A rental firm hires out electric VTOL fixed-wing drones to survey crews. It needs an aircraft that rises from a field track, maps a site in wing-borne flight and lands on the same spot. Crews change weekly. They rig in the dark, land hard and load the van in a hurry, so rigging must be hard to get wrong, and worn or broken parts must be quick to change. This is a premium product: days in service matter more than the purchase price, but spares must stay affordable.

The firm's survey camera weighs 0.4 kg and hangs on four M3 screws, 88 x 52 mm apart. Its heavier payloads use four M4 screws, 120 x 70 mm apart. Both look straight down.

The maker builds light bonded airframes. It has no laminating room, and the volume won't pay for hardened moulds.

| Need | Target or limit |
|---|---|
| Yearly volume | 100 aircraft |
| Payload | 5 kg |
| Take-off mass, full payload | under 25 kg, the limit of the operating class |
| Main supply | 44.4 V nominal |
| Wingspan | 3.6 m at most |
| Largest item in the van | 2.1 x 1.3 m in plan |
| Survey speed | 90 km/h |
| Flight time with the camera | 60 minutes at least |
| Flight load, full payload | 3 g |
| Touch-down, full payload | 1.5 m/s sink |
| Room under the payload bay, standing | 150 mm at least |
| Rigging and battery change | by hand, no tools; two people rig in 10 minutes |
| Weather | -10 to 40 °C, light rain |

**Design reasoning**

**What the brief asks of the airframe**

I size the structure for 25 kg, or 245 N. Three cases govern: hover at that weight, a 3 g pull-up, and a landing with ½ x 25 x 1.5² = 28 J to absorb.

**Getting up and going forward**

1. *Fixed lift rotors and a separate pusher.* Tilting rotors would need fewer motors, but their pivots carry full thrust and would wear in hire use. A tail-sitter needs no extra motors, but it stands tall in wind and turns the camera through 90 degrees. I accept four lift motors and propellers as dead weight in cruise, about 4 x 0.37 = 1.5 kg.

2. *Four 22-inch rotors.* Their discs total 0.98 m², so ideal hover power is 245^1.5 / √(2 x 1.225 x 0.98) = 2.5 kW. With 15-inch rotors it would be 3.6 kW. Each motor gives 100 N, so the thrust is 400 / 245 = 1.6 times the weight. A fore-and-aft pitch of 1,068 mm keeps the discs about 100 mm or more clear of the wing in plan.

3. *Rotors leaning 3 degrees outward.* Propeller torque alone gives weak yaw control. At 61 N the lean adds 61 x sin 3° x 0.534 m = 1.7 N m per rotor to about 1.4 N m of torque, in the same sense. It costs 0.1 % of the lift.

4. *Pusher at the tail.* A nose propeller would stand in front of the pitot probe and the battery hatch. At an assumed lift-to-drag ratio of 10, drag is 25 N against the pusher's 70 N.

**A wing that comes off without tools**

5. *Two panels on two carbon tubes.* Area is about 0.81 m², which needs a lift coefficient of 0.79 at 90 km/h and 25 kg. The tubes are 30 and 16 mm in diameter and 90 mm apart, so they carry twist as well as bending. At 3 g each panel lifts 330 N, centred 647 mm from the root: 213 N m. On the main tube's 639 mm³ that is 334 MPa, ignoring help from the rear tube.

6. *One over-centre latch per side.* Bolts would need tools and get lost. The latch only stops the panel from sliding off. A blind-mate plug in each root connects power and signals as the panel slides home, so no lead can be forgotten. A latch still can be, and needs a switch that blocks arming.

7. *Booms stay on the wings.* Each hangs on two M4 screws and one M5, tightened through metal bushes so that plastic can't creep under them. Its 20 mm square carbon tube, with a 1 mm wall, sees 100 N x 452 mm = 45 N m behind the rear hanger, or 99 MPa.

8. *Tail on the fuselage.* A tail carried by the booms would have to come off before either wing could slide. The tailplane sits on the tail cone. The fin hangs below and doubles as the third foot.

**Skins without laminating**

9. *Formed ASA over a stiff skeleton.* Printed skins would need many joints at this size. Vacuum-formed sheet needs only cheap tools, but it is soft, so carbon strips, tubes and plywood carry the loads. At the end of the joiners the 6 x 2 mm spar caps, about 37 mm apart, see 116 N m / 37 mm / 12 mm² = 260 MPa at 3 g. Fourteen foam stiffeners in each wing tie the thin upper and lower skins together against buckling.

10. *Control surfaces on fibre strips.* They have no pins to wear. With an assumed hinge-moment coefficient of 0.35, an aileron needs about 0.4 N m at 90 km/h. Its servo can hold 0.6 N m. The elevators and rudder are smaller and have 0.4 and 0.5 N m.

**Landing hard, every day**

11. *One sprung bow for both legs.* Separate rigid legs would pass each blow into the belly. The bow is 5 mm 7075-T6 strip, widest at its two seats. It takes 28 J at about 330 N per foot. With a 222 mm lever that is 73 N m on 194 mm³ at the screw hole, or 380 MPa, against a yield of about 500. This assumes that the rotors still carry the weight at touch-down. The hole's edge sees about twice as much, above yield, so the bow must be clamped without holes and its fatigue life worked out.

**Power, leads and payload**

12. *Two 22.2 V, 40 Ah packs in series.* They give 44.4 V and 1.78 kWh. They sit ahead of the main joiner and balance the tail. They slide forward to come out, and two straps, a stop and a thumb screw hold them.

13. *Heavy leads kept short.* I estimate 130 A in hover with full payload, or 65 A per boom against the root plug's 90 A. The lift controllers lie in the booms' airflow and are rated at 60 A each. Leads are 6 AWG at the packs, 10 AWG to the booms and 12 AWG to the motors. Motor branches have no fuses, because one that blew in hover would drop the aircraft.

14. *A 6 mm payload tray.* The M4 nuts' 5.5 mm barrels end inside it, so a payload's screws clamp the wood. The camera hangs on rubber dampers.

**How the pieces are made**

- *Formed ASA skins, top hatches and boom shells:* draft on the walls, generous corners, and routed openings, most with corner radii of 3 mm or more.
- *Laser-cut plywood frames, ribs and trays, 3 or 6 mm thick:* flat, with tabs and slots that locate one another.
- *Sintered PA12 blocks, tips and mounts:* these take the curved fits and need no tools at 100 aircraft a year.
- *Aluminium:* milled motor plates, turned bushes and the bent bow.
- *Bought:* tubes, motors, propellers, servos, latches, packs and controllers.

**Order of assembly and service**

1. Bond the frames and trays into one fuselage half and close it with the other.
2. Add the centre sleeves, saddle, fin, legs and pusher.
3. Fit the boards, camera, antennas and centre hatch, then the tailplane.
4. Build each wing on its spar, close it, and screw on its boom. Its sleeves, like the centre ones, are bonded with the joiners in them, so that their spacing agrees.
5. Slide the wings onto the joiners and latch them.
6. Fit propellers, packs and the nose hatch last.

In service a boom comes off with three screws and, once its propellers are off, its cover with four. Servos unscrew from below, the rudder's from the side. Foot pads and skid peel off. The fin is bonded in and unsprung: it needs a screwed joint to be quick to change, and its landing load has yet to be calculated.

**Check against the brief**

| Target | Verdict |
|---|---|
| 100 a year | Processes suit it; not costed |
| Payload 5 kg | Thrust is enough on paper; to be flown |
| Under 25 kg | To be weighed. I budgeted 15.4 kg with the camera, but the pieces and leads add up to about 18.2 kg, so 22.8 kg with full payload |
| 44.4 V | Met |
| Span 3.6 m | Met, 3.2 m |
| Van, 2.1 x 1.3 m | Met: fuselage 1.83 x 1.06 m, wing with boom 1.47 x 1.17 m, its blades turned along the span |
| 90 km/h | To be flown |
| 60 minutes | To be flown. 179 N / 10 x 25 m/s / 0.5 = 0.9 kW; 80 % of the energy, less two minutes of hover at 90 A, lasts about 85 minutes |
| 3 g | To be proof-loaded, with joiners, sleeves and glue lines together |
| 1.5 m/s | Open: the bow must lose its screw holes and the fin's load be calculated, then both be drop-tested, also on one foot |
| 150 mm underneath | Met standing: 180 mm unloaded, about 160 mm at 25 kg, as the bow sags; a landing at the limit bends the bow by about 85 mm |
| No tools, 10 minutes | No tools: met. Time: to be tested |
| Weather | To be tested |

Weak spots that stay open:

- The airframe is heavier than its budget, so the hover current must be measured at full payload.
- Losing one lift motor in hover loses the aircraft, and it could fall on the crew. So the crew's instructions must keep everyone at least 50 m away, and out from under its path, during take-off, hover and landing, and the autopilot must be set to hover no higher than 30 m; both are still to be done. A fall from there lasts √(2 x 30 / 9.81) = 2.5 s, in which a sideways drift of 10 m/s covers 25 m. The firm hasn't yet said whether it can work like this; if not, each pod needs a second motor, controller and propeller.
- ASA grows more than carbon: a free wing skin would lengthen by nearly 4 mm over 30 °C, so the stress in the glue lines must be worked out before their heat test.
- The pusher's tips clear level ground by only 55 mm, so crews must avoid tall stubble, or fin and bow must be longer; I have to ask the firm which.

design.py (build123d, millimetres) builds the pieces and their assembly, and ends with product, the parts list, where each made piece names the folder of its shop programs. Part 1 of 4:

FILE: design.py
"""Electric lift-and-cruise VTOL aircraft: four lift rotors on two booms, a tail pusher and a hanging fin."""
import functools
import math
from bisect import bisect
from collections import namedtuple
from itertools import accumulate

from build123d import *

# Aircraft axes: x to the right, y forward from the main joiner, z up from the thrust line.
SIDES = (1, -1)  # right, left
UP, DOWN = (Align.CENTER, Align.CENTER, Align.MIN), (Align.CENTER, Align.CENTER, Align.MAX)
NOSE_UP = 3.5  # as it stands on its three feet
BOND, SPLIT = 0.1, 0.08  # glue line; half the glue line between two shells
PLAY = 0.15  # round a tab in its slot
PLY = 3  # plywood frames, ribs and webs
CLEAR = PLY / 2 + BOND  # from the middle of one to what is bonded to it
CUTTER_R = 3  # inside corners of routed openings

# Fuselage. Rows: station, half width, keel, crown, height of the widest line, fullness above and below it.
HULL = [(590, 9, -64, -46, -55, 2, 2), (540, 60, -113, 0, -52, 2.1, 2.7), (440, 94, -143, 39, -45, 2.3, 3.4),
        (310, 108, -152, 61, -38, 2.5, 4), (175, 110, -152, 71, -35, 2.9, 4), (60, 110, -152, 77, -35, 3.4, 4),
        (-100, 109, -152, 66, -32, 3.6, 4), (-220, 105, -147, 54, -30, 3.7, 3.8), (-370, 90, -125, 47, -25, 3.8, 3.4),
        (-545, 69, -90, 44, -15, 3.6, 3.2), (-715, 52, -57, 42, -6, 3.6, 3.2), (-870, 44, -42, 42, 0, 3.7, 3.7),
        (-1082, 41, -42, 42, 0, 4, 4), (-1400, 40, -42, 42, 0, 4, 4)]  # the last row runs out in the mould
HULL_WALL = 1.05
HULL_DRAFT = 0.026  # slope from the centre seam
SEAM_STRIP, STRINGER = (25, 0.5), 8  # glass strips lap the centre seam inside; in the tail cone a stringer stands on them
NOSE_Y, CONE_Y, TAIL_Y = HULL[0][0], 564, HULL[-2][0]
# The shoulder grows out of the wing's root section. Rows: x, stretch aft, stretch forward, crown, fillet underneath.
SHOULDER = [(-10, 138, 27, 5.3, 64), (40, 130, 25, 3.8, 60), (70, 112, 22, 2.7, 52), (85, 82, 17, 2.1, 42),
            (100, 48, 7, 1.4, 26), (115, 22, 1.5, 0.7, 9), (130, 0, 0, 0, 1.5)]
NOSE_FLOOR_Y, FRONT_FRAME_Y, MAIN_FRAME_Y, REAR_FRAME_Y, CONE_FRAME_Y, TAIL_FRAME_Y = 340, 173.5, 23.5, -271.5, -600, -915
FIREWALL = 6
SIDE_PLATE_X, TAB = 84.5, 24
BAY = SIDE_PLATE_X - PLY / 2
SIDE_TABS_Z = (-85, -5)
BATTERY_TRAY_Z, AVIONICS_TRAY_Z, PAYLOAD_TRAY_Z, FIN_DECK_Z = -123.5, -16.5, -47, -28
PAYLOAD_TRAY_T = 6  # thicker than its claw nuts are long, so that a payload's screws clamp it
AVIONICS_TABS_Y, PAYLOAD_TABS_Y = (-40, -205), (-34, -92)

# Hatches
CANOPY_Y, CANOPY_Z, SEAM = 175, -10, 0.8
CANOPY_HINGE_Y = 520
NOSE_BOSS, NOSE_BOSS_HOLE = 4.6, 5.5  # the nose hinge lies flat on four bosses that pass through the curved skins
CANOPY_R = (1.5, 10)  # rear and front corners of the routed opening
CANOPY_LATCH = (61, 237)
HATCH_FRAME = Pos(0, -7, 79) * Rot(8.2, 0, 0)  # the flat rim of the centre hatch
HATCH_PLAN = [(95, 0), (95, -190), (69, -252)]
HATCH_R, LEDGE, GASKET, GASKET_SQUEEZE, COAMING_DEEP = 8, 8, 3, 1, 3.3
GASKET_GAP = GASKET - GASKET_SQUEEZE
STAY_X, STAY_Y, STAY_Z, STAY_REACH, STAY_HOLE, CANOPY_OPEN = -93, 190, -100, 326, 2.2, 105  # the cord that holds the open nose hatch
HINGE_X, HINGE_LONG, HINGE_LEAF, HINGE_HOLES, HINGE_KNUCKLE = 60, 24, 0.8, (7.5, 6.5), 1.8
HATCH_LATCH_Y = -208
Bolt = namedtuple("Bolt", "long deep throw")  # long: from the knob to the tip; deep: under the skin
BOLT_D, HATCH_BOLT, CANOPY_BOLT = 3, Bolt(52, 4.6, 4), Bolt(65, 10, 7)

# Flying surfaces. Rows: x, leading edge, chord. Sections are NACA four-digit; hinge: both ends of the hinge line.
Panel = namedtuple("Panel", "rows thick camber skin hinge servo_x bond")
WING = Panel(((130, 105, 325), (1555, 30, 185)), 0.14, 0.03, 0.75, ((880, -110), (1554, -100)), 1130, BOND)
TAIL = Panel(((-510, -946, 94), (-93, -934, 162), (93, -934, 162), (510, -946, 94)), 0.11, 0, 0.84, ((94.5, -1052), (531, -1004)), 160, 0.16)
FIN = Panel(((0, -885, 190), (190, -928, 119)), 0.15, 0, 0.7, ((2, -1018), (188, -1011)), 82, BOND)
WING_FRAME = Pos(0, 0, 49) * Rot(2, 0, 0)  # 2 degrees of incidence
TAIL_FRAME = Pos(0, 0, 54)
FIN_FRAME = Pos(0, 0, -42.1) * Rot(0, -90, 0)
ROOT_X, TIP_X = WING.rows[0][0], WING.rows[1][0]
TRAILING_EDGE, RIB_END = 2, 0.93  # ribs end at this share of the chord
NOSE_TAPE = (7, 0.15)  # glass tape laps the seam inside each leading edge: reach along the chord, thickness
FLAP_SKIN, FLAP_GAP, FLAP_END_GAP, FLAP_BEVEL = 0.5, 0.5, 1.5, 34
FLAP_VENT, FLAP_VENT_END = 2, 10  # each hollow control surface breathes and drains through a hole underneath, this far from its outer end
STRIP = (5.5, 0.3)  # fibre hinge: leg, thickness
# Tip rows: x, rise, roll, leading edge, chord, thickness ratio
WINGLET = [(TIP_X + BOND, 0, 0, 30, 185, 0.14), (1570, 3, 22, 27, 183, 0.125), (1583, 12, 44, 17, 175, 0.105),
           (1592, 25, 62, 1, 162, 0.085), (1597, 40, 72, -28, 136, 0.07), (1599, 54, 76, -92, 74, 0.06)]
TAIL_TIP = [(510 + BOND, 0, 0, -946, 94, 0.11), (518, 0, 0, -948, 91, 0.11), (526, 0, 0, -953, 85, 0.112), (531, 0, 0, -963, 74, 0.118)]
FIN_TIP = [(190 + BOND, 0, 0, -928, 119, 0.15), (206, 0, 0, -931.5, 113, 0.15), (222, 0, 0, -935, 107, 0.15),
           (232, 0, 0, -939, 102, 0.14), (244, 0, 0, -950, 90, 0.1)]
SKID, SKID_Y = (8, 44, 2), -980
FIN_DRAIN, FIN_DRAIN_Y = 3, -1007  # tail cone and fin drain through the sole, behind the skid

# Wing structure
JOINERS = [(0, 8.2, 30), (-90, 7.7, 16)]  # station, height, diameter
JOINER_HALF, JOINER_WALLS, SLEEVE_PLAY, SLEEVE_WALL = 480, (1, 2), 0.1, 0.5
JOINER_LEAD_IN, SLEEVE_MOUTH = (0.7, 1.5), 0.3  # the six sleeves of an aircraft are bonded with its two joiners in them, so that their pitch agrees
SPAR_Y, CAP = -21, (6, 2)
BOOM_X, BLOCK_WIDE = 458, 40
RIB_X = [ROOT_X + BOND + PLY / 2, BOOM_X - (BLOCK_WIDE + PLY) / 2, BOOM_X + (BLOCK_WIDE + PLY) / 2, 873, 1060, 1230, 1400]
SPIGOT = 6
PLUG_Y, PLUG_Z, TRUNK_Z = -54, 9, 18
Plug = namedtuple("Plug", "long wide deep nose")
POWER_PLUG, TAIL_PLUG, PACK_PLUG = Plug(30, 10, 13, 7), Plug(16, 7, 9, 4), Plug(40, 19, 24, 10)
PLUG_FLANGE, PLUG_SEATS = (44, 8, 1.2), (3.2, 4.2)  # the flanges of plug and socket bear this far behind the mating face
PLUG_SCREWS, PLUG_FLOAT, PLUG_HOLDER_T, POWER_PIN_PITCH = 37.5, 0.3, 4.8, 14
# Stiffeners of rigid foam tie upper and lower skin together in the first three bays, at these stations. The strips of skin between them
# buckle at 5 MPa of shear (the rotors' full pitching moment gives 2.8) and at 6 g of wing bending with the full payload.
STIFFENERS_Y, STIFFENER_T = [(54, 18, -40, -74, -106, -141, -176), (54, 18, -57, -92, -135), (18, -62)], 3
TAIL_SPAR_Y, TAIL_RIB_X, TAIL_RIB_BOND, TUBE_D = -968, (88, 300), (TAIL.bond, 0.12), 8
FIN_POST_Y, FIN_RIB_X, FIN_POST, RUDDER_LEAD_Y, RUDDER_WAY = -944, (BOND / 2 + PLY / 2, 150), (-214, 72), -975, 10
LATCH_Y, LATCH_X, KEEPER_X, LATCH_PITCH = -12, 147, 112, 8
LEVER_PIVOT, LOOP_PIVOT, LOOP_WIRE, LEVER_WIDE, LEVER_OPEN, HOOK = (-11, 4.7), (0, 2.8), 1.6, 14, 110, (8.5, 2.7)  # (x, z); shut, the loop pulls under the lever's pivot

# Booms and lift rotors
BOOM_Y, BOOM_Z, ROTOR_PITCH = -52, 12, 1068
BOOM_SIZE, BOOM_R, BOOM_WALL, BOOM_DRAFT = 42, 13, 0.72, 2
POD_D, POD_BLEND, POD_MOUTH, POD_VENT = 97, 70, 78, 44
CANT = 3  # the rotors lean outward, for yaw authority
BOOM_TUBE, BOOM_TUBE_WALL, BOOM_TUBE_Z, TUBE_END = 20, 1, -8, 40
FRONT_BOLT, REAR_BOLT_Y = (14.5, 35), -126
# Each boom screw is tightened on metal only, through a flanged bush into a nut plate; the bushes also locate the boom
Bush = namedtuple("Bush", "d bore flange long")
FRONT_BUSH, REAR_BUSH, BUSH_FLANGE = Bush(6, 4.2, 9, 23), Bush(7, 5.2, 10, 29), 1.5
FRONT_HEAD_Z, REAR_HEAD_Z = 21, 56
FRONT_NUT_PLATE, M5_NUT_PLATE, NUT_PLATE_T = (38, 9), (10, 16), 6
HANGER, BULKHEAD_Y, BULKHEAD_T, ESC_Y = 16, 440, 8, 365
BULKHEAD_TOP, BULKHEAD_GRIP = 4.5, 3  # the upper shell is a cover, screwed to the bulkheads from below
BOOM_COVER_SCREWS = [(x * FRONT_BOLT[0], y * BULKHEAD_Y) for x in SIDES for y in SIDES]
BOOM_LIP, POD_LIP = (0.5, 340, 10), 150  # strips in the lower shell, over which the cover fits; degrees round a pod
MOTOR_PLATE_D, MOTOR_PLATE_T, TANG, TANG_LONG, TANG_WALL, TANG_CHAMFER = 42, 4.5, 17.7, 30, 2, 0.8
MOTOR_SEAT_T, MOTOR_COUNTERBORE, TANG_POCKET_Y = 10, 8, -28  # the deep seat and solid neck bear the propeller's rocking moment in edgewise flow
MOTOR_PCD = 30  # four M4 on a 30 mm circle, the usual motor base
MOTOR_D, MOTOR_HIGH, MOTOR_BOSS = 70, 42, 7
LIFT_PROP, LIFT_HUB, PROP_HOLES, PROP_CAP = (559, 168), (24, 8), 12, (20, 3)  # 22 x 6.6 inch; two M3, 12 apart
LIFT_BLADE = [(0.035, 20, 0.36), (0.11, 23, 0.25), (0.2, 42, 0.13), (0.33, 53, 0.1), (0.5, 49, 0.09), (0.68, 40, 0.085), (0.85, 29, 0.085), (1, 15, 0.09)]
ROTORS = [("front right", 1, 1, -14), ("front left", -1, 1, -5), ("rear right", 1, -1, 63), ("rear left", -1, -1, 23)]  # side, end, blade angle

# Pusher
CROSS_ARM, CROSS_T, PUSHER_D, PUSHER_LONG, PUSHER_SHAFT = 27.5, 3, 70, 61, 45
PUSHER_PROP, PUSHER_HUB, PUSHER_WASHER, PUSHER_ANGLE = (432, 305), (27, 14), (26, 3), 26  # 17 x 12 inch
PUSHER_BLADE = [(0.045, 19, 0.55), (0.13, 22, 0.34), (0.24, 35, 0.17), (0.37, 41, 0.12), (0.53, 37, 0.1), (0.7, 28, 0.1), (0.86, 19, 0.1), (1, 9, 0.12)]
DRIVE_PINS = (2.5, 4, 15)  # diameter, height, pitch

# Tail fixing, legs and antennas
TAIL_SCREWS_Y, TAIL_PLUG_Y, SADDLE_PLAN = (-956, -1054), -1008, (44, -920, -1078)
LEG_Y, LEG_T, LEG_R, LEG_SLOPE, LEG_WIDE = 152, 5, 25, 53, (46, 52, 38, 15)  # widths in the middle, at the seats, the hips and the ankles
LEG_TOP, LEG_DROP, LEG_KNEE_X, FOOT_LONG, PAD = -154, 190, 117, 32, (18, 14, 2)
LEG_BOLT_X, LEG_HOLE, LEG_SEAT, LEG_CUSHION, LEG_NUT_Z = 60, 5.5, (14, 40), 3, -141
LEG_EDGE = 0.4  # chamfer on the bow's cut edges
LEG_BLOCK_WIDE, LEG_BLOCK_WAIST, LEG_BLOCK_FLANGE = 30, 16, 2.5
ANTENNA_Y, ANTENNA, COLLAR, COLLAR_TAB = (114, -492), (26, 58), (32, 28), 19.5
DOUBLER_Y, DOUBLER_BOND = (-27, 32), (0.26, 0.15)  # from the antenna; the front glue line takes up the crease of the shoulder

# Equipment
PACK, STRAPS_Y, STRAP = (80, 215, 105), (190, 214), (20, 1.2)
PACK_ROOM, PACK_PAD, PACK_PAD_SQUEEZE = (5, 9), (66, 20, 6), 2  # room beside and over the packs, for tolerance and swelling
PACK_STOP, STOP_SCREW_Y, STOP_LUG, STOP_LUG_X, RETAINER_TAB_Z = (70, 32, 22), 13, (16, 6), 22, -3
PACK_PLUG_AT, PACK_PLUG_Y, PACK_PIN_PITCH = (22.5, 40), FRONT_FRAME_Y + 2, 20
SMALL_GROMMET, LARGE_GROMMET = (5, 8), (10, 13)  # bore, hole
PITOT_WAY, CONE_WAY = (97, -45), (16, -4)  # (x, z) where leads pass the frames
POWER_BOARD, POWER_BOARD_Y, CARRIER_BOARD, CARRIER_BOARD_Y = (130, 96), -69, (96, 90), -180
BOARD_T, BOARD_R, BOARD_EDGE, SPACER = 1.6, 3, 5, (6, 12)
CAMERA_Y, LENS_D, DAMPERS, DAMPER = -60, 58, (44, 26), 12
PORT_Y, CAMERA_PORT, PAYLOAD_Y, HARD_POINTS = -70, (136, 160), -63, (60, 35)  # heavier payloads hang on four M4 nuts in the tray
PORT_SCREWS = [(x * 45, y * (CAMERA_PORT[1] / 2 + 5)) for x in SIDES for y in SIDES]
CRUISE_ESC_Y, CRUISE_ESC, CRUISE_BAY, CRUISE_SEAT, CRUISE_FLANGE = -345, (34, 80, 18), (40, 120), 1.2, 2
CRUISE_SCREWS = [(x * 15.5, y * 52) for x in SIDES for y in SIDES]
SWITCH_AT = (-2, -28)
LIFT_ESC, GNSS, RADIO, RADAR, AUTOPILOT = (24, 72, 14), (34, 58, 12), (32, 54, 12), (54, 44, 16), (38, 38, 22)
RADIO_AT, RADAR_AT, AUTOPILOT_Y = (-180, 10), (0, -208), 8
AUTOPILOT_SCREWS = [(x * 15, y * 15) for x in SIDES for y in SIDES]
PITOT_TAIL, PITOT_PLUG = 30, (6.5, 14)
# Where the leads meet the boards, in each board's own axes; a pair of screw terminals is plus, then minus.
POWER_PADS = {"packs": ((14, 38), (-14, 38)), "right boom": ((57.5, 28), (57.5, 6)), "left boom": ((-57.5, 28), (-57.5, 6)),
              "pusher": ((57.5, -31), (57.5, -9))}
TERMINAL_HOLE, TERMINAL_PINS = 1.5, [(2.54 * i, 2.54 * j) for i in range(-2, 3) for j in range(-2, 3)]  # of each press-fit pack terminal
POWER_SOCKETS = {"carrier": (-22, -42), "camera": (-42, -42), "servo rails": (20, -41)}
CARRIER_SOCKETS = {"power": (-22, 38), "servo power": (20, 38), "right wing": (42, 22), "left wing": (-42, 22), "pitot": (42, 1), "switch": (-42, 1),
                   "radio": (42, -18), "gnss": (-42, -18), "tail": (-26, -39), "rudder": (-8, -39), "radar": (7, -39), "pusher": (22, -39), "shutter": (-34, 38)}


# ---------------------------------------------------------------- curves and places

def solve(f, low, high):
    """The root of f between low and high."""
    rising = f(high) > f(low)
    for _ in range(44):
        middle = (low + high) / 2
        low, high = (low, middle) if (f(middle) > 0) == rising else (middle, high)
    return middle


def faired(rows, stations, at):
    """The row at a station, on curves through the given rows that never overshoot them."""
    def rate(i):
        return [(b - a) / (stations[i + 1] - stations[i]) for a, b in zip(rows[i], rows[i + 1])]

    def slope(i):
        if i in (0, len(rows) - 1):
            return rate(max(i - 1, 0))
        return [2 * p * q / (p + q) if p * q > 0 else 0 for p, q in zip(rate(i - 1), rate(i))]

    k = min(max(bisect(stations, at) - 1, 0), len(rows) - 2)
    h = stations[k + 1] - stations[k]
    t = (at - stations[k]) / h
    return [(1 + 2 * t) * (1 - t) ** 2 * a + t * (1 - t) ** 2 * h * p + t * t * (3 - 2 * t) * b + t * t * (t - 1) * h * q
            for a, b, p, q in zip(rows[k], rows[k + 1], slope(k), slope(k + 1))]


def steps(first, last, count):
    return [first + (last - first) * k / (count - 1) for k in range(count)]


def evenly(fine, curve, count):
    """Stations that lie equally far apart along a curve."""
    run = [0, *accumulate((curve(a) - curve(b)).length for a, b in zip(fine, fine[1:]))]
    return [faired([(v,) for v in fine], run, s)[0] for s in steps(0, run[-1], count)]


def spline(points):
    return Edge.make_spline([Vector(p) for p in points], parameters=list(range(len(points))))


def closed(*curves):
    """An outline of splines, each joined to the next by a straight line where they don't meet."""
    edges = []
    for points, after in zip(curves, curves[1:] + curves[:1]):
        edges.append(spline(points) if len(points) > 2 else Edge.make_line(*points))
        if (Vector(points[-1]) - Vector(after[0])).length > 1e-6:
            edges.append(Edge.make_line(points[-1], after[0]))
    return Wire(edges)


def outline(points, radius=0):
    """A flat face with rounded corners."""
    turning = sum(a[0] * b[1] - a[1] * b[0] for a, b in zip(points, points[1:] + points[:1]))
    face = Face(Wire.make_polygon(points if turning > 0 else points[::-1]))
    return face.fillet_2d(radius, face.vertices()) if radius else face


def window(x0, x1, y0, y1, radius=0):
    return outline([(x0, y0), (x1, y0), (x1, y1), (x0, y1)], radius)


def opening(x, y, wide, high, radius=0):
    return window(x - wide / 2, x + wide / 2, y - high / 2, y + high / 2, radius)


def disc(x, y, d):
    return Pos(x, y) * Face(Wire.make_circle(d / 2))


def upward(wire):
    face = Face(wire)
    return face if face.normal_at().Z > 0 else -face


def sided(place, side, even="x"):
    """A place on the right, or its image on the left for a piece that is mirrored or symmetric along that axis of its own."""
    if side > 0:
        return place
    plane = Plane(place)
    origin, x, z = (Vector(-v.X, v.Y, v.Z) for v in (plane.origin, plane.x_dir, plane.z_dir))
    return Plane(origin, x_dir=-x if even == "x" else x, z_dir=-z if even == "z" else z).location


def spot(place, *point):
    return (place * Pos(*point)).position


def tangent_frame(surface, u, v, along=(1, 0, 0)):
    """The plane that touches surface(u, v), with z along the cross product of its two directions."""
    normal = (surface(u + 0.01, v) - surface(u - 0.01, v)).cross(surface(u, v + 0.01) - surface(u, v - 0.01)).normalized()
    return Plane(surface(u, v), x_dir=Vector(along) - normal * normal.dot(Vector(along)), z_dir=normal).location


# ---------------------------------------------------------------- the skin of wing, tailplane and fin

def plan(panel, x):
    """Leading edge and chord at x."""
    k = min(max(bisect([r[0] for r in panel.rows], x) - 1, 0), len(panel.rows) - 2)
    a, b = panel.rows[k:k + 2]
    return [p + (q - p) * (x - a[0]) / (b[0] - a[0]) for p, q in zip(a[1:], b[1:])]


def foil(s, lead, chord, thick, camber, inset=0):
    """(y, z) on a NACA four-digit section; s runs from -1 under the trailing edge round the nose to 1 above it."""
    if inset:
        (y0, z0), (y, z), (y1, z1) = (foil(s + d, lead, chord, thick, camber) for d in (-1e-4, 0, 1e-4))
        k = inset / math.hypot(y1 - y0, z1 - z0)
        return y - (z1 - z0) * k, z + (y1 - y0) * k
    f = s * s
    half = 5 * thick * (0.2969 * abs(s) - 0.126 * f - 0.3516 * f ** 2 + 0.2843 * f ** 3 - 0.1036 * f ** 4)
    mean = camber * (f * (0.8 - f) / 0.16 if f < 0.4 else (1 - f) * (f + 0.2) / 0.36)
    return lead - chord * f, chord * mean + math.copysign(chord * half + TRAILING_EDGE / 2 * f, s)


def foil_at(panel, x):
    return (*plan(panel, x), panel.thick, panel.camber)


def foil_points(shape, inset=0, aft=None):
    """Points round a section, cut off at the station aft."""
    aft = shape[0] - shape[1] + inset if aft is None else aft
    under, over = (solve(lambda s: foil(s, *shape, inset)[0] - aft, 0, end) for end in (-1.01, 1.01))
    return [foil(k / 16 * (over if k > 0 else -under), *shape, inset) for k in range(-16, 17)]


def height(panel, x, y, face, inset=0):
    """z of the upper (1) or lower (-1) surface."""
    shape = foil_at(panel, x)
    return foil(solve(lambda s: foil(s, *shape, inset)[0] - y, 0, face * 1.01), *shape, inset)[1]


def panel_seat(panel, x, y, face, along=(1, 0, 0)):
    return tangent_frame(lambda u, v: Vector(u, v, height(panel, u, v, face)), x, y, along)


def skin_curve(panel, x, face, inset=0):
    """The upper (1) or lower (-1) surface at x, from the glue line at the nose to the trailing edge."""
    shape = foil_at(panel, x)
    nose = solve(lambda s: foil(s, *shape, inset)[1] - face * SPLIT, 0, face * 0.1)
    tail = solve(lambda s: foil(s, *shape, inset)[0] - (shape[0] - shape[1] + inset), 0, face * 1.01)
    return [(x, *foil(s, *shape, inset)) for s in steps(nose, tail, 17)]


def skin_section(panel, x, face):
    outer, inner = skin_curve(panel, x, face), skin_curve(panel, x, face, panel.skin)
    return Face(closed(outer, [(x, curve[-1][1], face * SPLIT) for curve in (outer, inner)], inner[::-1]))


def panel_body(panel):
    """The outside of a panel, running on past both ends as it does in the mould."""
    xs = [r[0] for r in panel.rows]
    xs[0], xs[-1] = xs[0] - 8, xs[-1] + 8
    return Solid.make_loft([closed([(x, y, z) for y, z in foil_points(foil_at(panel, x))]) for x in xs], ruled=True)


def hinge_y(panel, x, ahead=0):
    (x0, y0), (x1, y1) = panel.hinge
    return y0 + ((y1 - y0) * (x - x0) + ahead * math.hypot(x1 - x0, y1 - y0)) / (x1 - x0)


@functools.cache
def hinge_frame(panel):
    """x along the hinge, which lies in the upper skin."""
    a, b = (Vector(x, y, height(panel, x, y, 1) - FLAP_SKIN / 2) for x, y in panel.hinge)
    along = (b - a).normalized()
    return Plane(a, x_dir=along, z_dir=Vector(0, 0, 1) - along * along.Z).location


@functools.cache
def flap_droop(panel):
    """The slope of a control surface's flat top."""
    x = panel.hinge[0][0]
    lead, chord = plan(panel, x)
    edge = spot(hinge_frame(panel).inverse(), x, lead - chord, (TRAILING_EDGE - FLAP_SKIN) / 2)
    return math.degrees(math.atan2(-edge.Z, -edge.Y))


def flap_frame(panel):
    """z = 0 is the glue line between a control surface's shell and its top skin."""
    return hinge_frame(panel) * Rot(flap_droop(panel), 0, 0) * Pos(0, 0, -FLAP_SKIN / 2)


def flap_skin_frame(panel):
    return flap_frame(panel) * Pos(0, 0, FLAP_SKIN / 2)


def flap_profile(panel, u, wall=0):
    """Corners of a control surface's shell at u along the hinge: nose top, nose bottom, tail bottom, tail top."""
    def on_line(points):
        a, b = (spot(flap_frame(panel).inverse(), *p) for p in points)
        return a + (b - a) * ((u - a.X) / (b.X - a.X))

    def crossing(first, second):
        (p, d), (q, e) = ((p + Vector(0, d.Z, -d.Y) * wall, d) for p, d in (first, second))
        return p + d * ((q - p).cross(e).X / d.cross(e).X)

    under = on_line([(x, y, height(panel, x, y, -1)) for x, y in panel.hinge])
    edge = on_line([(x, plan(panel, x)[0] - plan(panel, x)[1], -TRAILING_EDGE / 2) for x, _ in panel.hinge])
    bevel = math.radians(FLAP_BEVEL + flap_droop(panel))
    nose = spot(flap_frame(panel).inverse() * hinge_frame(panel), u, -FLAP_GAP, 0)
    lines = [(Vector(u, 0, 1 + 2 * wall), Vector(0, 1, 0)), (nose, Vector(0, -math.sin(bevel), -math.cos(bevel))),
             (under, (edge - under).normalized()), (edge, Vector(0, -0.1, 1).normalized())]
    return [crossing(a, b) for a, b in zip(lines, lines[1:] + lines[:1])]


@functools.cache
def flap_body(panel, wall=0):
    """The wedge of a control surface, or the room in it, with 3 degrees of draft on its ends."""
    ends = []
    for u in (-20, panel.hinge[1][0] - panel.hinge[0][0] + 20):
        corners = flap_profile(panel, u, wall)
        face = Face(Wire.make_polygon(corners))
        ends.append(face.fillet_2d(2.5 - wall, face.vertices().sort_by_distance(corners[1])[:1]).outer_wire())
    solid, inward = Solid.make_loft(ends, ruled=True), flap_frame(panel).inverse()
    flight = Plane(inward).y_dir
    for (x, y), way in zip(panel.hinge, SIDES):
        normal = (Vector(flight.Y, -flight.X, 0).normalized() * way + Vector(0, 0, 0.05)).normalized()
        solid = solid.split(Plane(spot(inward, x, y, height(panel, x, y, 1)) + normal * wall, z_dir=normal))
    return solid


ARM, ROD, HORN_EYE, HORN_FOOT, SERVO = 19, 42, (2, -10), 10, (35.5, 30, 10)  # servo arm, pushrod, horn and servo case
SERVO_BAY = (-50, 14, -16.5, 30.5)  # round the output shaft
SERVO_FLANGE, SERVO_COVER, SERVO_ROOF, SERVO_LUG_T = 1, 1, 0.8, 1.5
SERVO_SCREWS, SERVO_LUGS = [(x, y) for x in (-44, 10) for y in (-12.5, 26.5)], [(-10.5, y) for y in (-11.2, 25.2)]
SERVO_PLUG, SERVO_PLUG_AT, PLUG_GRIP = (4, 8, 10), (-35, 7), 0.04  # it sticks in the socket in the end of the servo
HORN_PEG, HORN_PEGS_Y, PIN_D = (3.5, 3.5), (-4, -13), 2
PEG_HOLES = (HORN_PEG[0], 4.2)  # the front peg locates a horn; the rear one clocks it, through a wider hole in the shell and in a slot in the rib
Linkage = namedtuple("Linkage", "horn seat arm rod")


@functools.cache
def linkage(panel):
    """Places of horn, servo frame, servo arm and pushrod; the rod runs along y from the horn's eye."""
    hinge, u = hinge_frame(panel), panel.servo_x - panel.hinge[0][0]
    along = Plane(hinge).x_dir
    _, nose, edge, _ = flap_profile(panel, u)
    forward = (nose - edge).normalized()
    horn = flap_frame(panel) * Plane(nose - forward * 2, x_dir=(1, 0, 0), z_dir=Vector(1, 0, 0).cross(forward)).location
    horn *= Pos(0, 0, -HORN_FOOT / 2 * abs(flap_profile(panel, u + 1)[1].Z - nose.Z) - 0.02)
    eye = spot(horn, 0, *HORN_EYE)

    def servo(ahead):
        x, y, _ = eye + Plane(hinge).y_dir * ahead
        seat = panel_seat(panel, x, y, -1, along) * Pos(-2, 0, -BOND / 2)
        seat = Pos(along * along.dot(eye - spot(seat, 2, 0, SERVO[2] / 2))) * seat
        up = Plane(seat).z_dir
        return seat, Plane(spot(seat, -4.5, 0, SERVO[2] / 2) + along * 6.5, x_dir=along, z_dir=up - along * along.dot(up)).location

    seat, arm = servo(solve(lambda ahead: (spot(servo(ahead)[1], 0, 0, -ARM) - eye).length - ROD, 25, 55))
    return Linkage(horn, seat, arm, Plane(eye, x_dir=along, z_dir=along.cross(spot(arm, 0, 0, -ARM) - eye)).location)


def under_wing(y, face=-1, inset=0, x=BOOM_X):
    """The wing's surface at a station of the aircraft, in the aircraft's axes."""
    def point(v):
        return spot(WING_FRAME, x, v, height(WING, x, v, face, inset))
    return point(2 * y - point(y).Y)


def servo_opening(panel):
    a, b, c, d = (v + 0.35 * math.copysign(1, v) for v in SERVO_BAY)
    return outline([tuple(spot(linkage(panel).seat, x, y, 0))[:2] for x, y in ((a, c), (b, c), (b, d), (a, d))], CUTTER_R)


def skin_openings(panel, face):
    """What is routed out of an upper (1) or lower (-1) skin."""
    x0, x1 = panel.hinge[0][0] - FLAP_END_GAP if panel is not FIN else -12, panel.rows[-1][0] + 12
    behind = [(x, plan(panel, x)[0] - plan(panel, x)[1] - 8) for x in (x1, x0)]
    cuts = [outline([(x, hinge_y(panel, x, FLAP_GAP)) for x in (x0, x1)] + behind, CUTTER_R + 0.1)]
    if face < 0:
        cuts.append(servo_opening(panel))
    if panel is WING:
        def station(y):
            return spot(WING_FRAME.inverse(), under_wing(y, face)).Y
        cuts.append(disc(BOOM_X, station(REAR_BOLT_Y), 11 if face > 0 else REAR_BUSH.d + 1))
        if face > 0:
            cuts += [disc(LATCH_X + way * LATCH_PITCH / 2, LATCH_Y, 4) for way in SIDES]
        else:
            cuts += [disc(BOOM_X + way * FRONT_BOLT[0], station(FRONT_BOLT[1]), FRONT_BUSH.d + 1) for way in SIDES]
            cuts.append(opening(BOOM_X, station(PLUG_Y), POWER_PLUG.wide + 2, PLUG_FLANGE[0] + 2, CUTTER_R))
    if panel is TAIL:
        cuts += [upward(cut.outer_wire().mirror(Plane.YZ)) for cut in cuts] + [disc(0, y, 5) for y in TAIL_SCREWS_Y]
        if face < 0:
            cuts.append(opening(0, TAIL_PLUG_Y, TAIL_PLUG.wide + 2, TAIL_PLUG.long + 2, CUTTER_R))
    return cuts


# ---------------------------------------------------------------- the skin of the fuselage

@functools.cache
def hull_row(y):
    return faired([r[1:] for r in HULL], [math.sqrt(NOSE_Y + 1 - r[0]) for r in HULL], math.sqrt(NOSE_Y + 1 - y))


def hull_point(y, angle, inset=0):
    """A point of the section at y; the angle runs from -90 at the keel over the right side to 90 at the crown."""
    if inset:
        n = Plane(tangent_frame(hull_point, y, angle, (0, 1, 0))).z_dir
        return hull_point(y, angle) - Vector(n.X, 0, n.Z) * (inset / (n.X ** 2 + n.Z ** 2))
    half, keel, crown, mid, above, below = hull_row(y)
    c, s = math.cos(math.radians(angle)), math.sin(math.radians(angle))
    power, high = (above, crown - mid) if s > 0 else (below, mid - keel)
    r = (abs(c) ** power + abs(s) ** power) ** (-1 / power)
    return Vector(half * r * c, y, mid + (high - HULL_DRAFT * half * r * c) * r * s)


def hull_half_width(y, z, inset=0):
    return hull_point(y, solve(lambda a: hull_point(y, a, inset).Z - z, -90, 90), inset).X


def hull_angle(x, y, face, inset=0):
    return solve(lambda a: hull_point(y, a, inset).X - abs(x), 0, face * 90)


def hull_height(x, y, face, inset=0):
    return hull_point(y, hull_angle(x, y, face, inset), inset).Z


def hull_seat(x, y, face):
    """The plane that touches crown (1) or belly (-1), z outward; on the seam it lies level across."""
    plane = Plane(tangent_frame(hull_point, y, hull_angle(x, y, face)))
    return plane.location if x else Plane((0, y, plane.origin.Z), x_dir=(1, 0, 0), z_dir=(0, plane.z_dir.Y, plane.z_dir.Z)).location


def hull_section(y, inset=0, thick=0):
    """The whole section as a flat outline (x, z); with thick, what fits over that length."""
    middle = Vector(0, y, hull_row(y)[3])
    points = [min((hull_point(y + way * thick / 2, a, inset) for way in SIDES), key=lambda p: (p - middle).length) for a in steps(-90, 90, 21)]
    right = [(p.X if p.X > 0.5 else 0, p.Z) for p in points]
    return closed(right, [(-x, z) for x, z in right[::-1]])


def lining(face, front, rear, wide, outer, inner):
    """A layer along crown (1) or keel (-1), between two depths under the outside of the skin."""
    def section(y):
        near, far = ([(x, y, hull_height(x, y, face, inset)) for x in steps(0, wide / 2, 3 + wide // 25)] for inset in (outer, inner))
        return closed([(-x, y, z) for x, y, z in near[::-1]], near, far[::-1], [(-x, y, z) for x, y, z in far])
    return Solid.make_loft([section(y) for y in steps(front, rear, 3 + round((front - rear) / 30))])


@functools.cache
def hull_body(inset=0):
    """The right half of the plain body, or of the room in it, lofted through evenly spaced sections."""
    fine = [NOSE_Y + 1 - t * t for t in steps(math.sqrt(NOSE_Y - CONE_Y - 9 - inset), math.sqrt(NOSE_Y - HULL[-1][0]), 400)]
    stations = evenly(fine, lambda y: hull_point(y, 30), 42)
    solid = Solid.make_loft([closed([hull_point(y, a, inset) for a in steps(-99, 99, 23)]) for y in stations])
    return solid.split(Plane.ZX.offset(TAIL_Y - 8 - inset)).split(Plane.YZ.offset(-3 - inset / 3))


def shoulder_point(x, s, inset=0):
    """A point of the centre section, in the wing's axes."""
    if inset:
        n = Plane(tangent_frame(lambda u, v: shoulder_point(v, u / 10), s * 10, x)).z_dir
        return shoulder_point(x, s) - Vector(0, n.Y, n.Z) * (inset / (n.Y ** 2 + n.Z ** 2))
    aft, forward, crown, fillet_ = faired([r[1:] for r in SHOULDER], [r[0] for r in SHOULDER], x)
    y, z = foil(s, *foil_at(WING, ROOT_X))
    f, step = s * s, SHOULDER[-1][4]
    rise = crown * math.tanh(4 * s) if s > 0 else -step * f - (fillet_ - step) * math.tanh(14 * f)
    return Vector(x, y - aft * f ** 4 + forward * (1 - f) ** 8, z + rise)


def shoulder_seat(x, y):
    """The plane that touches the top of the centre section."""
    s = solve(lambda v: spot(WING_FRAME, shoulder_point(x, v)).Y - y, 0, 1)
    plane = Plane(WING_FRAME * tangent_frame(lambda u, v: shoulder_point(v, u), s, x))
    return plane.location if x else Plane(plane.origin, x_dir=(1, 0, 0), z_dir=(0, plane.z_dir.Y, plane.z_dir.Z)).location


@functools.cache
def shoulder_body(inset=0):
    def section(x):
        edge = shoulder_point(x, 1)
        end = solve(lambda s: shoulder_point(x, s).Y - edge.Y - 1.1 * inset * (shoulder_point(x + 1, 1) - edge).length, 0.9, 1.01)
        return closed([spot(WING_FRAME, shoulder_point(x, s, inset)) for s in steps(-end, end, 37)])

    fine = steps(SHOULDER[0][0], ROOT_X - inset, 100)
    return Solid.make_loft([section(x) for x in evenly(fine, lambda x: shoulder_point(x, -0.8), 20)]).split(Plane.YZ.offset(-3 - inset / 3))


@functools.cache
def fuselage_body(inset=0):
    return hull_body(inset).fuse(shoulder_body(inset))


def whole(half):
    right = half.split(Plane.YZ)
    return right.fuse(right.mirror(Plane.YZ))


def hatch_plan(grow=0):
    face = outline(HATCH_PLAN + [(-x, y) for x, y in HATCH_PLAN[::-1]], HATCH_R)
    return upward(face.outer_wire().offset_2d(grow)) if grow else face


def hatch_opening():
    """Its right half, seen from above."""
    corners = HATCH_PLAN + [(-20, HATCH_PLAN[-1][1]), (-20, 0)]
    return outline([tuple(spot(HATCH_FRAME, x, y, 4.5 - y / 60))[:2] for x, y in corners], HATCH_R)


@functools.cache
def hatch_body(inset=0):
    """The centre hatch over its flat rim, or the room in it; the skirt has 2 degrees of draft."""
    skirt = Solid.make_loft([Pos(0, 0, z) * hatch_plan(-SEAM - inset - 0.035 * z).outer_wire() for z in (-1 - inset, 30)], ruled=True)
    return whole((skirt & (HATCH_FRAME.inverse() * shoulder_body(inset))).solid())


@functools.cache
def canopy_body(inset=0):
    return whole(hull_body(inset).split(Plane.ZX.offset(CANOPY_Y - 12 - inset)).split(Plane.XY.offset(CANOPY_Z - 1 - inset / 3)))


def fuselage_openings(side):
    """What is routed out of a half: from above and below as (x, y), from the side as (y, z)."""
    above = [disc(0, y, 12.6) for y in (*ANTENNA_Y, TAIL_SCREWS_Y[1])] + [window(-7.3, 7.3, TAIL_SCREWS_Y[0] - 7.3, FIN_POST_Y + 7.3, 7)]
    above += [opening(0, TAIL_PLUG_Y, TAIL_PLUG.wide + 2, TAIL_PLUG.long + 2, CUTTER_R)] + [disc(0, y - COLLAR_TAB, 3) for y in ANTENNA_Y]
    above += [disc(side * KEEPER_X + way * LATCH_PITCH / 2, latch_places()[1].position.Y, 4) for way in SIDES]
    above += [disc(*tuple(spot(place, 0, 0, -1.5))[:2], 4) for place in hinge_screw_places(1) if place.position.X * side > 0]
    above += [hole for hole in nose_boss_holes(1) if hole.center().X * side > 0]
    below = [opening(0, PORT_Y, *CAMERA_PORT, 8), disc(0, FIN_POST_Y, TUBE_D + 0.4), disc(0, RUDDER_LEAD_Y, RUDDER_WAY), opening(0, CRUISE_ESC_Y, *CRUISE_BAY, CUTTER_R)]
    below += [disc(side * LEG_BOLT_X, LEG_Y, 6)] + [disc(x, PORT_Y + y, 4) for x, y in PORT_SCREWS if x * side > 0]
    beside = [disc(*tuple(spot(WING_FRAME, 0, y, z))[1:], sleeve_d(d) + 2 * BOND) for y, z, d in JOINERS]
    beside.append(opening(*tuple(spot(WING_FRAME, 0, PLUG_Y, PLUG_Z))[1:], PLUG_FLANGE[0] + 2, POWER_PLUG.wide + 3, CUTTER_R))
    return above, below, beside + [disc(*SWITCH_AT, 12.2)] * (side < 0)


def canopy_notch():
    """The nose hatch's opening, seen from the side."""
    face = window(CANOPY_Y, CANOPY_HINGE_Y, CANOPY_Z, CANOPY_Z + 100)
    face = face.fillet_2d(CANOPY_R[1], face.vertices().group_by(Axis.X)[-1])
    return face.fillet_2d(CANOPY_R[0], face.vertices().group_by(Axis.X)[0])


def sleeve_d(joiner):
    return joiner + SLEEVE_PLAY + 2 * SLEEVE_WALL


def latch_places():
    latch = WING_FRAME * panel_seat(WING, LATCH_X, LATCH_Y, 1)
    return latch, shoulder_seat(KEEPER_X, latch.position.Y)


def hatch_hinge_place():
    """Both hinges share one level axis over the hatch's front seam."""
    seat = Plane(shoulder_seat(HINGE_X - HINGE_LONG / 2, HATCH_FRAME.position.Y - 1))
    return Plane((HINGE_X, seat.origin.Y, seat.origin.Z), x_dir=(1, 0, 0), z_dir=(0, seat.z_dir.Y, seat.z_dir.Z)).location


@functools.cache
def boom_body(inset=0):
    """The upper half of a boom with both pods, or the room in it."""
    with BuildPart() as boom:
        with BuildSketch(Plane.XY.offset(-1)) as shape:
            Rectangle(BOOM_SIZE - 2 * inset, ROTOR_PITCH)
            with GridLocations(0, ROTOR_PITCH, 1, 2):
                Circle(POD_D / 2 - inset)
            fillet([v for v in shape.vertices() if abs(v.Y) < ROTOR_PITCH / 2 - 1], POD_BLEND + inset)
        extrude(amount=BOOM_SIZE / 2 + 1 - inset)
        draft(boom.faces().filter_by(Axis.Z, reverse=True), Plane.XY, BOOM_DRAFT)
        fillet(boom.edges().group_by(Axis.Z)[-1], BOOM_R - inset)
    return boom.part


LEG_FOOT_X = LEG_KNEE_X + LEG_DROP / math.tan(math.radians(LEG_SLOPE))
SOLE_Z = LEG_TOP - LEG_DROP - LEG_T
STAND = Rot(NOSE_UP, 0, 0) * Pos(0, PAD[1] / 2 - LEG_Y, PAD[2] - SOLE_Z)  # the heels of the foot pads lie on the floor
BOOM_FRAME = Pos(BOOM_X, BOOM_Y, BOOM_Z)
TUBE_FRAME = Pos(0, 0, BOOM_TUBE_Z) * Rot(0, CANT, 0)  # in the boom
PACK_FRAME = Pos(0, MAIN_FRAME_Y + PLY / 2, BATTERY_TRAY_Z + PLY / 2)  # where tray and main frame meet
STOP_FRAME = PACK_FRAME * Pos(0, PACK[1] + PACK_PAD[2] - PACK_PAD_SQUEEZE)
RETAINER_RAMP = Pos(0, 12, PACK[2] + 4.7) * Rot(7, 0, 0)  # from the packs' frame: they wedge under its pad as they slide home


# ---------------------------------------------------------------- fuselage

def plate(face, cuts=(), thick=PLY, tabs=()):
    """A flat piece, half above and half below z = 0."""
    with BuildPart() as piece:
        with BuildSketch():
            add([face, *tabs])
            if cuts:
                add(list(cuts), mode=Mode.SUBTRACT)
        extrude(amount=thick / 2, both=True)
    return piece.part


def handed(part, side):
    """The piece itself for the right, its mirror image for the left."""
    if side > 0:
        return part
    with BuildPart() as image:
        mirror(part, about=Plane.YZ)
    return image.part


def slot(x, y, wide, high):
    return opening(x, y, wide + PLAY, high + PLAY)


@functools.cache
def fuselage_shell():
    with BuildPart() as shell:
        add(fuselage_body())
        add(fuselage_body(HULL_WALL), mode=Mode.SUBTRACT)
        with Locations((SPLIT, TAIL_Y, 0)):
            Box(200, CONE_Y - TAIL_Y, 400, align=(Align.MIN, Align.MIN, Align.CENTER), mode=Mode.INTERSECT)
    return shell.part


def make_fuselage(side):
    above, below, _ = fuselage_openings(1)
    beside = fuselage_openings(side)[2]
    with BuildPart() as half:
        add(fuselage_shell())
        extrude(Plane.YZ * canopy_notch(), ROOT_X, mode=Mode.SUBTRACT)
        extrude(Pos(0, 0, 40) * hatch_opening(), 60, mode=Mode.SUBTRACT)
        extrude([Pos(0, 0, 60 if abs(cut.center().Y) < 200 else -10) * cut for cut in above], 70, mode=Mode.SUBTRACT)
        extrude([Pos(0, 0, -30) * cut for cut in below], -140, mode=Mode.SUBTRACT)
        extrude([Plane.YZ.offset(ROOT_X - 3 if cut.center().Y > 0 else 100) * cut for cut in beside], 20, mode=Mode.SUBTRACT)
    return handed(half.part, side)


def make_nose_cone():
    def rings(stations, inset):
        return [Plane.XZ.offset(-y) * upward(hull_section(y, inset)) for y in stations]

    with BuildPart() as cone:
        loft(rings((CONE_Y + BOND, 576, 585, NOSE_Y), 0))
        loft(rings((CONE_Y - SPIGOT, CONE_Y + BOND), HULL_WALL + 2 * BOND))
        loft(rings((CONE_Y - SPIGOT - 1, 572, 582, NOSE_Y - 4), 2.8), mode=Mode.SUBTRACT)
        with Locations(Pos(0, NOSE_Y, HULL[0][4]) * Rot(-90, 0, 0)):
            Cylinder(7, 14, align=DOWN)
            Cylinder(3.1, 14, align=DOWN, mode=Mode.SUBTRACT)
    return cone.part


def frame_face(y, thick=PLY):
    return upward(hull_section(y, HULL_WALL + BOND, thick))


def canopy_bolt_holes(y, d):
    seat = Plane(hull_seat(*CANOPY_LATCH, 1) * Pos(0, 0, -CANOPY_BOLT.deep))
    at = seat.origin + seat.y_dir * ((y - seat.origin.Y) / seat.y_dir.Y)
    return [disc(side * at.X, at.Z, d) for side in SIDES]


# Crown (1) or keel (-1), front and rear end; elsewhere the frames of the hatches, the doublers, the saddle and the fin lap the seam.
NOSE_KEEL, MIDDLE_KEEL = (-1, 530, MAIN_FRAME_Y + CLEAR), (-1, PORT_Y - CAMERA_PORT[1] / 2 - 11, REAR_FRAME_Y + CLEAR)
TAIL_KEEL = (-1, CRUISE_ESC_Y - CRUISE_BAY[1] / 2 - 1, TAIL_FRAME_Y + CLEAR)
MIDDLE_CROWN, TAIL_CROWN = (1, -315, ANTENNA_Y[1] + DOUBLER_Y[1] + 1), (1, ANTENNA_Y[1] + DOUBLER_Y[0] - 1, TAIL_FRAME_Y + CLEAR)
MIDDLE_STRINGER = (1, REAR_FRAME_Y - CLEAR, MIDDLE_CROWN[2])
STRIP_BACK = HULL_WALL + BOND + SEAM_STRIP[1]


def make_seam_strip(face, front, rear):
    with BuildPart() as strip:
        add(lining(face, front, rear, SEAM_STRIP[0], HULL_WALL + BOND, STRIP_BACK))
    return strip.part


def make_stringer(face, front, rear):
    edge = [(y, hull_height(PLY / 2, y, face, STRIP_BACK + BOND)) for y in steps(front, rear, 15)]
    return plate(upward(closed(edge, [(y, z - face * STRINGER) for y, z in edge[::-1]])))


def seam_notch(y, face, wide=SEAM_STRIP[0] + 1, deep=0):
    """Where a seam strip, or the stringer on it, passes a frame."""
    z = face * min(face * hull_height(wide / 2, y + way * PLY / 2, face, STRIP_BACK + BOND) for way in SIDES)
    return opening(0, z + face * (10 - deep), wide, 20)


def make_nose_floor_frame():
    return plate(frame_face(NOSE_FLOOR_Y), [window(-120, 120, BATTERY_TRAY_Z - PLY / 2, 90), opening(0, -137, 70, 12, 5), seam_notch(NOSE_FLOOR_Y, -1)])


def make_front_frame():
    half, top = PACK[0] + 0.5 + PACK_ROOM[0], PACK_FRAME.position.Z + PACK[2] + PACK_ROOM[1]
    cuts = [window(-half, half, BATTERY_TRAY_Z - PLY / 2, top, 4), window(-72, 72, -40, 24, 20), seam_notch(FRONT_FRAME_Y, -1)]
    cuts += [disc(*PITOT_WAY, SMALL_GROMMET[1]), disc(STAY_X, STAY_Z, STAY_HOLE)]
    cuts += [slot(side * PACK_PLUG_AT[0], PACK_PLUG_AT[1], PACK_PLUG.long, PACK_PLUG.wide) for side in SIDES]
    return plate(frame_face(FRONT_FRAME_Y), cuts + canopy_bolt_holes(FRONT_FRAME_Y, BOLT_D + 0.8))


def side_plate_slots():
    return [slot(side * SIDE_PLATE_X, z, PLY, TAB) for side in SIDES for z in SIDE_TABS_Z]


def crease_relief(y, z):
    """Clears the ridge inside the skin where the shoulder grows out of it."""
    return [disc(side * hull_half_width(y, z), z, 12) for side in SIDES]


def make_main_frame():  # the packs' end stop
    cuts = [window(-70, 70, 8, 56, 18), disc(*PITOT_WAY, SMALL_GROMMET[1]), slot(0, RETAINER_TAB_Z, TAB, PLY)] + [opening(side * 39, -66, 60, 80, 14) for side in SIDES]
    return plate(frame_face(MAIN_FRAME_Y), cuts + crease_relief(MAIN_FRAME_Y, 18) + side_plate_slots() + [slot(side * 45, BATTERY_TRAY_Z, TAB, PLY) for side in SIDES])


def make_rear_frame():
    return plate(frame_face(REAR_FRAME_Y), [window(-72, 72, -122, 34, 30)] + crease_relief(REAR_FRAME_Y, 15) + side_plate_slots())


def make_cone_frame():
    ways = [disc(side * CONE_WAY[0], CONE_WAY[1], LARGE_GROMMET[1]) for side in SIDES]
    notches = [seam_notch(CONE_FRAME_Y, face, *size) for face in SIDES for size in ((), (PLY + PLAY, STRINGER + BOND))]
    return plate(frame_face(CONE_FRAME_Y), [window(-40, 40, 8, 27, 9), window(-45, 45, -61, -16, 22)] + ways + notches)


def make_tail_frame():
    return plate(frame_face(TAIL_FRAME_Y), [window(-31, 31, -19, 30, 14), slot(0, FIN_DECK_Z, TAB, PLY)])

def make_firewall():
    bolts = [disc(x * CROSS_ARM, z * CROSS_ARM, 5.4) for x in SIDES for z in SIDES]
    return plate(frame_face(TAIL_Y + FIREWALL / 2, FIREWALL), [disc(0, 0, 42), window(-(TAB + PLAY) / 2, (TAB + PLAY) / 2, FIN_DECK_Z - PLY / 2, 0)] + bolts, FIREWALL)


def make_fin_deck():  # steadies the fin post
    front, rear = TAIL_FRAME_Y - PLY / 2, TAIL_Y + FIREWALL
    edge = [(hull_half_width(y, FIN_DECK_Z - PLY / 2, HULL_WALL + BOND), y) for y in (front, -975)] + [(15, -1030), (15, rear)]
    tabs = [window(-TAB / 2, TAB / 2, TAIL_Y, front + PLY)]
    return plate(outline(edge + [(-x, y) for x, y in edge[::-1]]), [disc(0, FIN_POST_Y, TUBE_D + PLAY), disc(0, RUDDER_LEAD_Y, 20)], tabs=tabs)


def make_side_plate():
    front, rear = MAIN_FRAME_Y - PLY / 2, REAR_FRAME_Y + PLY / 2
    ledge = [tuple(spot(HATCH_FRAME, 0, y, -COAMING_DEEP - BOND))[1:] for y in (7, -11)]
    face = outline([(front, -102), (front, 76), *ledge, (-102, 67), (-185, 40), (rear, 14), (rear, -102)])
    tabs = [window(rear - PLY, front + PLY, z - TAB / 2, z + TAB / 2) for z in SIDE_TABS_Z]
    cuts = [disc(*tuple(spot(WING_FRAME, 0, y, z))[1:], sleeve_d(d) + PLAY) for y, z, d in JOINERS]
    cuts += [slot(y, AVIONICS_TRAY_Z, TAB, PLY) for y in AVIONICS_TABS_Y] + [slot(y, PAYLOAD_TRAY_Z, TAB, PAYLOAD_TRAY_T) for y in PAYLOAD_TABS_Y]
    cuts += [window(-76, -26, -4, 64, 8), window(-16, 12, -40, 30, 10), window(-140, -86, -4, 34, 10), window(-135, 10, -92, -66, 12), window(-256, -146, -92, -28, 14)]
    return plate(face, cuts, tabs=tabs)


def stop_holes():
    return [disc(0, STOP_SCREW_Y, 5.4)] + [opening(side * STOP_LUG_X, STOP_SCREW_Y, *(v + 0.4 for v in STOP_LUG)) for side in SIDES]


def make_battery_tray():
    rear = MAIN_FRAME_Y + PLY / 2
    tabs = [opening(side * 45, rear, TAB, 2 * PLY) for side in SIDES]
    cuts = [window(side * 40 - 26, side * 40 + 26, *ys, 14) for side in SIDES for ys in ((40, 120), (186, 232), (286, 328), (350, 382))]
    return plate(window(-PACK[0] - 0.5, PACK[0] + 0.5, rear, 394), cuts + [Pos(0, STOP_FRAME.position.Y) * hole for hole in stop_holes()], tabs=tabs)


def make_tray_doubler():  # under the pack stop
    return plate(opening(0, PACK_STOP[1] / 2, PACK_STOP[0] + 10, PACK_STOP[1] + 14, 8), stop_holes())


def make_pack_stop():  # its lugs stand in the tray and take the packs' thrust; a thumb screw holds it down
    wide, long, high = PACK_STOP
    with BuildPart() as stop:
        extrude([opening(side * STOP_LUG_X, STOP_SCREW_Y, *STOP_LUG) for side in SIDES], -2 * PLY)
        chamfer(stop.edges().group_by(Axis.Z)[0], 1.5)
        extrude(Plane.YZ * outline([(0, 0), (long, 0), (long, 3), (3, 3), (3, high), (0, high)]), wide / 2, both=True)
        gusset = outline([(0, 0), (long, 0), (long, 3), (3, high), (0, high)])
        extrude([Plane.YZ.offset(side * x) * gusset for side in SIDES for x in (15, wide / 2 - 1.25)], 1.25, both=True)
        with Locations((0, STOP_SCREW_Y)):
            Hole(2.25)
    return stop.part


def make_pack_retainer():  # on the main frame, over the rear ends of both packs
    wide, tab = PACK_STOP[0], RETAINER_TAB_Z - PACK_FRAME.position.Z
    (_, low), (long, high) = (tuple(spot(RETAINER_RAMP, 0, y, 0))[1:] for y in (-12, 11))
    with BuildPart() as bracket:
        extrude(Plane.YZ * outline([(0, low), (long, high), (long, high + 2), (2, low + 2.5), (2, tab + 9), (0, tab + 9)]), wide / 2, both=True)
        gusset = outline([(0, low), (long, high), (long, high + 2), (2, tab + 9), (0, tab + 9)])
        extrude([Plane.YZ.offset(x) * gusset for x in steps(1 - wide / 2, wide / 2 - 1, 4)], 1, both=True)
        extrude(Plane.XZ * opening(0, tab, TAB, PLY), PLY)
    return bracket.part


def make_pack_pad():
    return plate(opening(0, 0, *PACK_PAD[:2], 3), thick=PACK_PAD[2])


def board_holes(size):
    return [(x * (size[0] / 2 - BOARD_EDGE), y * (size[1] / 2 - BOARD_EDGE)) for x in SIDES for y in SIDES]


BOARD_POSTS = [(x, y + at) for size, at in ((POWER_BOARD, POWER_BOARD_Y), (CARRIER_BOARD, CARRIER_BOARD_Y)) for x, y in board_holes(size)]
CAMERA_POSTS = [(x * DAMPERS[0], CAMERA_Y + y * DAMPERS[1]) for x in SIDES for y in SIDES]
PAYLOAD_NUTS = [(x * HARD_POINTS[0], PAYLOAD_Y + y * HARD_POINTS[1]) for x in SIDES for y in SIDES]


def make_avionics_tray():
    tabs = [opening(0, y, 2 * (BAY + PLY), TAB) for y in AVIONICS_TABS_Y]
    cuts = [opening(0, POWER_BOARD_Y, 100, 70, 14), opening(0, CARRIER_BOARD_Y + 14, 62, 62, 14)] + [opening(side * 61, -158, 24, 64, 10) for side in SIDES]
    return plate(window(-BAY, BAY, -232, -14), cuts + [disc(x, y, 3.4) for x, y in BOARD_POSTS], tabs=tabs)


def make_payload_tray():
    tabs = [opening(0, y, 2 * (BAY + PLY), TAB) for y in PAYLOAD_TABS_Y]
    return plate(opening(0, PAYLOAD_Y, 2 * BAY, 94), [disc(x, y, 3.4) for x, y in CAMERA_POSTS] + [disc(x, y, 5.4) for x, y in PAYLOAD_NUTS], PAYLOAD_TRAY_T, tabs)


def port_plate(outer, inner, cuts):
    """A plate round the payload's opening that follows the belly."""
    wide, long = CAMERA_PORT[0] + 10, CAMERA_PORT[1] + 20
    with BuildPart() as piece:
        add(Pos(0, -PORT_Y) * lining(-1, PORT_Y + long / 2 + 2, PORT_Y - long / 2 - 2, wide + 4, outer, inner))
        if outer < 0:  # level seats for the screws
            with Locations(port_screw_places()):
                Cylinder(3, 1.1, align=DOWN)
        with BuildSketch():
            RectangleRounded(wide, long, 10)
            add(cuts, mode=Mode.SUBTRACT)
        extrude(amount=-170, mode=Mode.INTERSECT)
    return piece.part


def port_screw_places():
    return [Pos(x, y, hull_height(x, PORT_Y + y, -1) - 1.8) * Rot(180, 0, 0) for x, y in PORT_SCREWS]


def make_camera_hatch_frame():
    return port_plate(HULL_WALL + BOND, 5.5, [opening(0, 0, *CAMERA_PORT, 8)] + [disc(x, y, 1.8) for x, y in PORT_SCREWS])


def make_camera_hatch():
    return port_plate(-1.25, -BOND / 2, [disc(0, CAMERA_Y - PORT_Y, LENS_D + 6)] + [disc(x, y, 2.6) for x, y in PORT_SCREWS])


def leg_profile(wide, inset, z):
    """Round a leg screw, between the belly's curve and the level z."""
    belly = [(x, hull_height(x, LEG_Y, -1, inset)) for x in steps(LEG_BOLT_X - wide / 2, LEG_BOLT_X + wide / 2, 7)]
    return Plane.XZ * upward(closed(belly, [(belly[-1][0], z), (belly[0][0], z)]))


def make_leg_seat():  # narrow, so that the bow rocks on it and springs between the seats too
    with BuildPart() as seat:
        extrude(leg_profile(LEG_SEAT[0], -BOND, LEG_TOP + LEG_CUSHION), LEG_SEAT[1] / 2, both=True)
        with Locations((LEG_BOLT_X, 0, LEG_TOP)):
            Cylinder(LEG_HOLE / 2, 40, mode=Mode.SUBTRACT)
    return seat.part


def make_leg_cushion():
    return plate(opening(0, 0, *LEG_SEAT, 2), [disc(0, 0, LEG_HOLE)], LEG_CUSHION)


def make_leg_block():  # stands on a leg seat and carries the battery tray and the front frame
    top = BATTERY_TRAY_Z - PLY / 2
    with BuildPart() as block:
        extrude(leg_profile(LEG_BLOCK_WIDE, HULL_WALL + BOND, top), LEG_SEAT[1] / 2 - BOND, both=True)
        with BuildSketch(Plane.XZ):
            add(slot(LEG_BOLT_X, LEG_NUT_Z + (NUT_PLATE_T + PLAY) / 2, M5_NUT_PLATE[0], NUT_PLATE_T))
            add(opening(LEG_BOLT_X, top - 5, 10, 5, 2))
            for way in SIDES:  # each side pocket leaves a full flange over the rising belly
                floor = hull_height(LEG_BOLT_X + way * LEG_BLOCK_WIDE / 2, LEG_Y, -1, HULL_WALL + BOND) + LEG_BLOCK_FLANGE
                add(window(LEG_BOLT_X + way * LEG_BLOCK_WAIST / 2, LEG_BOLT_X + way * LEG_BLOCK_WIDE, floor, top - LEG_BLOCK_FLANGE, 3))
        extrude(amount=LEG_SEAT[1], both=True, mode=Mode.SUBTRACT)
        with Locations((LEG_BOLT_X, 0, top)):
            Hole(LEG_HOLE / 2)
    return block.part


def leg_stations():
    """Along the bow's middle line, from its centre to the right toe: x, drop, slope, and the width, which follows the bending moment."""
    setback = (LEG_R + LEG_T / 2) * math.tan(math.radians(LEG_SLOPE / 2))
    run, rise = setback * math.cos(math.radians(LEG_SLOPE)), setback * math.sin(math.radians(LEG_SLOPE))
    middle, seat, hip, ankle = LEG_WIDE
    return [(0, 0, 0, middle), (LEG_BOLT_X, 0, 0, seat), (LEG_KNEE_X - setback, 0, 0, hip), (LEG_KNEE_X + run, rise, LEG_SLOPE, hip),
            (LEG_FOOT_X - run, LEG_DROP - rise, LEG_SLOPE, ankle), (LEG_FOOT_X + setback, LEG_DROP, 0, ankle), (LEG_FOOT_X + FOOT_LONG, LEG_DROP, 0, ankle)]


def make_leg():
    def station(x, drop, slope, wide):
        place, face = Pos(x, 0, -LEG_T / 2 - drop) * Rot(0, slope, 0), opening(0, 0, wide, LEG_T)
        return place, slope, place * (Plane.YZ * face.chamfer_2d(LEG_EDGE, LEG_EDGE, face.vertices()))

    stations = [station(*row) for row in leg_stations()]
    with BuildPart() as leg:
        for (place, slope, section), (_, next_slope, next_section) in zip(stations, stations[1:]):
            if slope == next_slope:
                loft([section, next_section], ruled=True)
            else:
                down = 1 if next_slope > slope else -1
                revolve(section, Axis(spot(place, 0, 0, -down * (LEG_R + LEG_T / 2)), (0, down, 0)), LEG_SLOPE)
        chamfer(leg.faces().sort_by(Axis.X)[-1].edges().filter_by(Axis.Y), LEG_EDGE)
        with Locations((LEG_BOLT_X, 0)):
            Hole(LEG_HOLE / 2, LEG_T)
        mirror(about=Plane.YZ)
    return leg.part


def make_foot_pad():
    return plate(opening(0, 0, *PAD[:2], 3), thick=PAD[2])


COLLAR_LUG = (-COLLAR[0] / 2 - 3.5, 4.5, COLLAR[1] - 6)


def make_antenna_collar():
    with BuildPart() as collar:
        Cylinder(COLLAR[0] / 2, COLLAR[1], align=UP)
        chamfer(collar.edges().filter_by(GeomType.CIRCLE), 0.8)
        Cylinder(6, 5, align=DOWN)  # spigot
        with Locations((COLLAR_LUG[0] + 1, 0, COLLAR_LUG[2])):
            Box(11, 2 * COLLAR_LUG[1], 10)
        extrude(window(-6, 6, -COLLAR_TAB - 3, 0, 2), 3)
        with Locations((0, -COLLAR_TAB)):
            Hole(1.25)
        with Locations((0, 0, 3)):
            Cylinder(ANTENNA[0] / 2 + 0.05, COLLAR[1], align=UP, mode=Mode.SUBTRACT)
        Cylinder(3.25, 12, mode=Mode.SUBTRACT)  # SMA socket, 1/4-36
        with Locations((-COLLAR[0] / 2, 0, 6)):
            Box(20, 1.5, COLLAR[1], align=UP, mode=Mode.SUBTRACT)
        with Locations(Pos(COLLAR_LUG[0], 0, COLLAR_LUG[2]) * Rot(90, 0, 0)):
            Cylinder(1.7, 12, mode=Mode.SUBTRACT)
    return collar.part
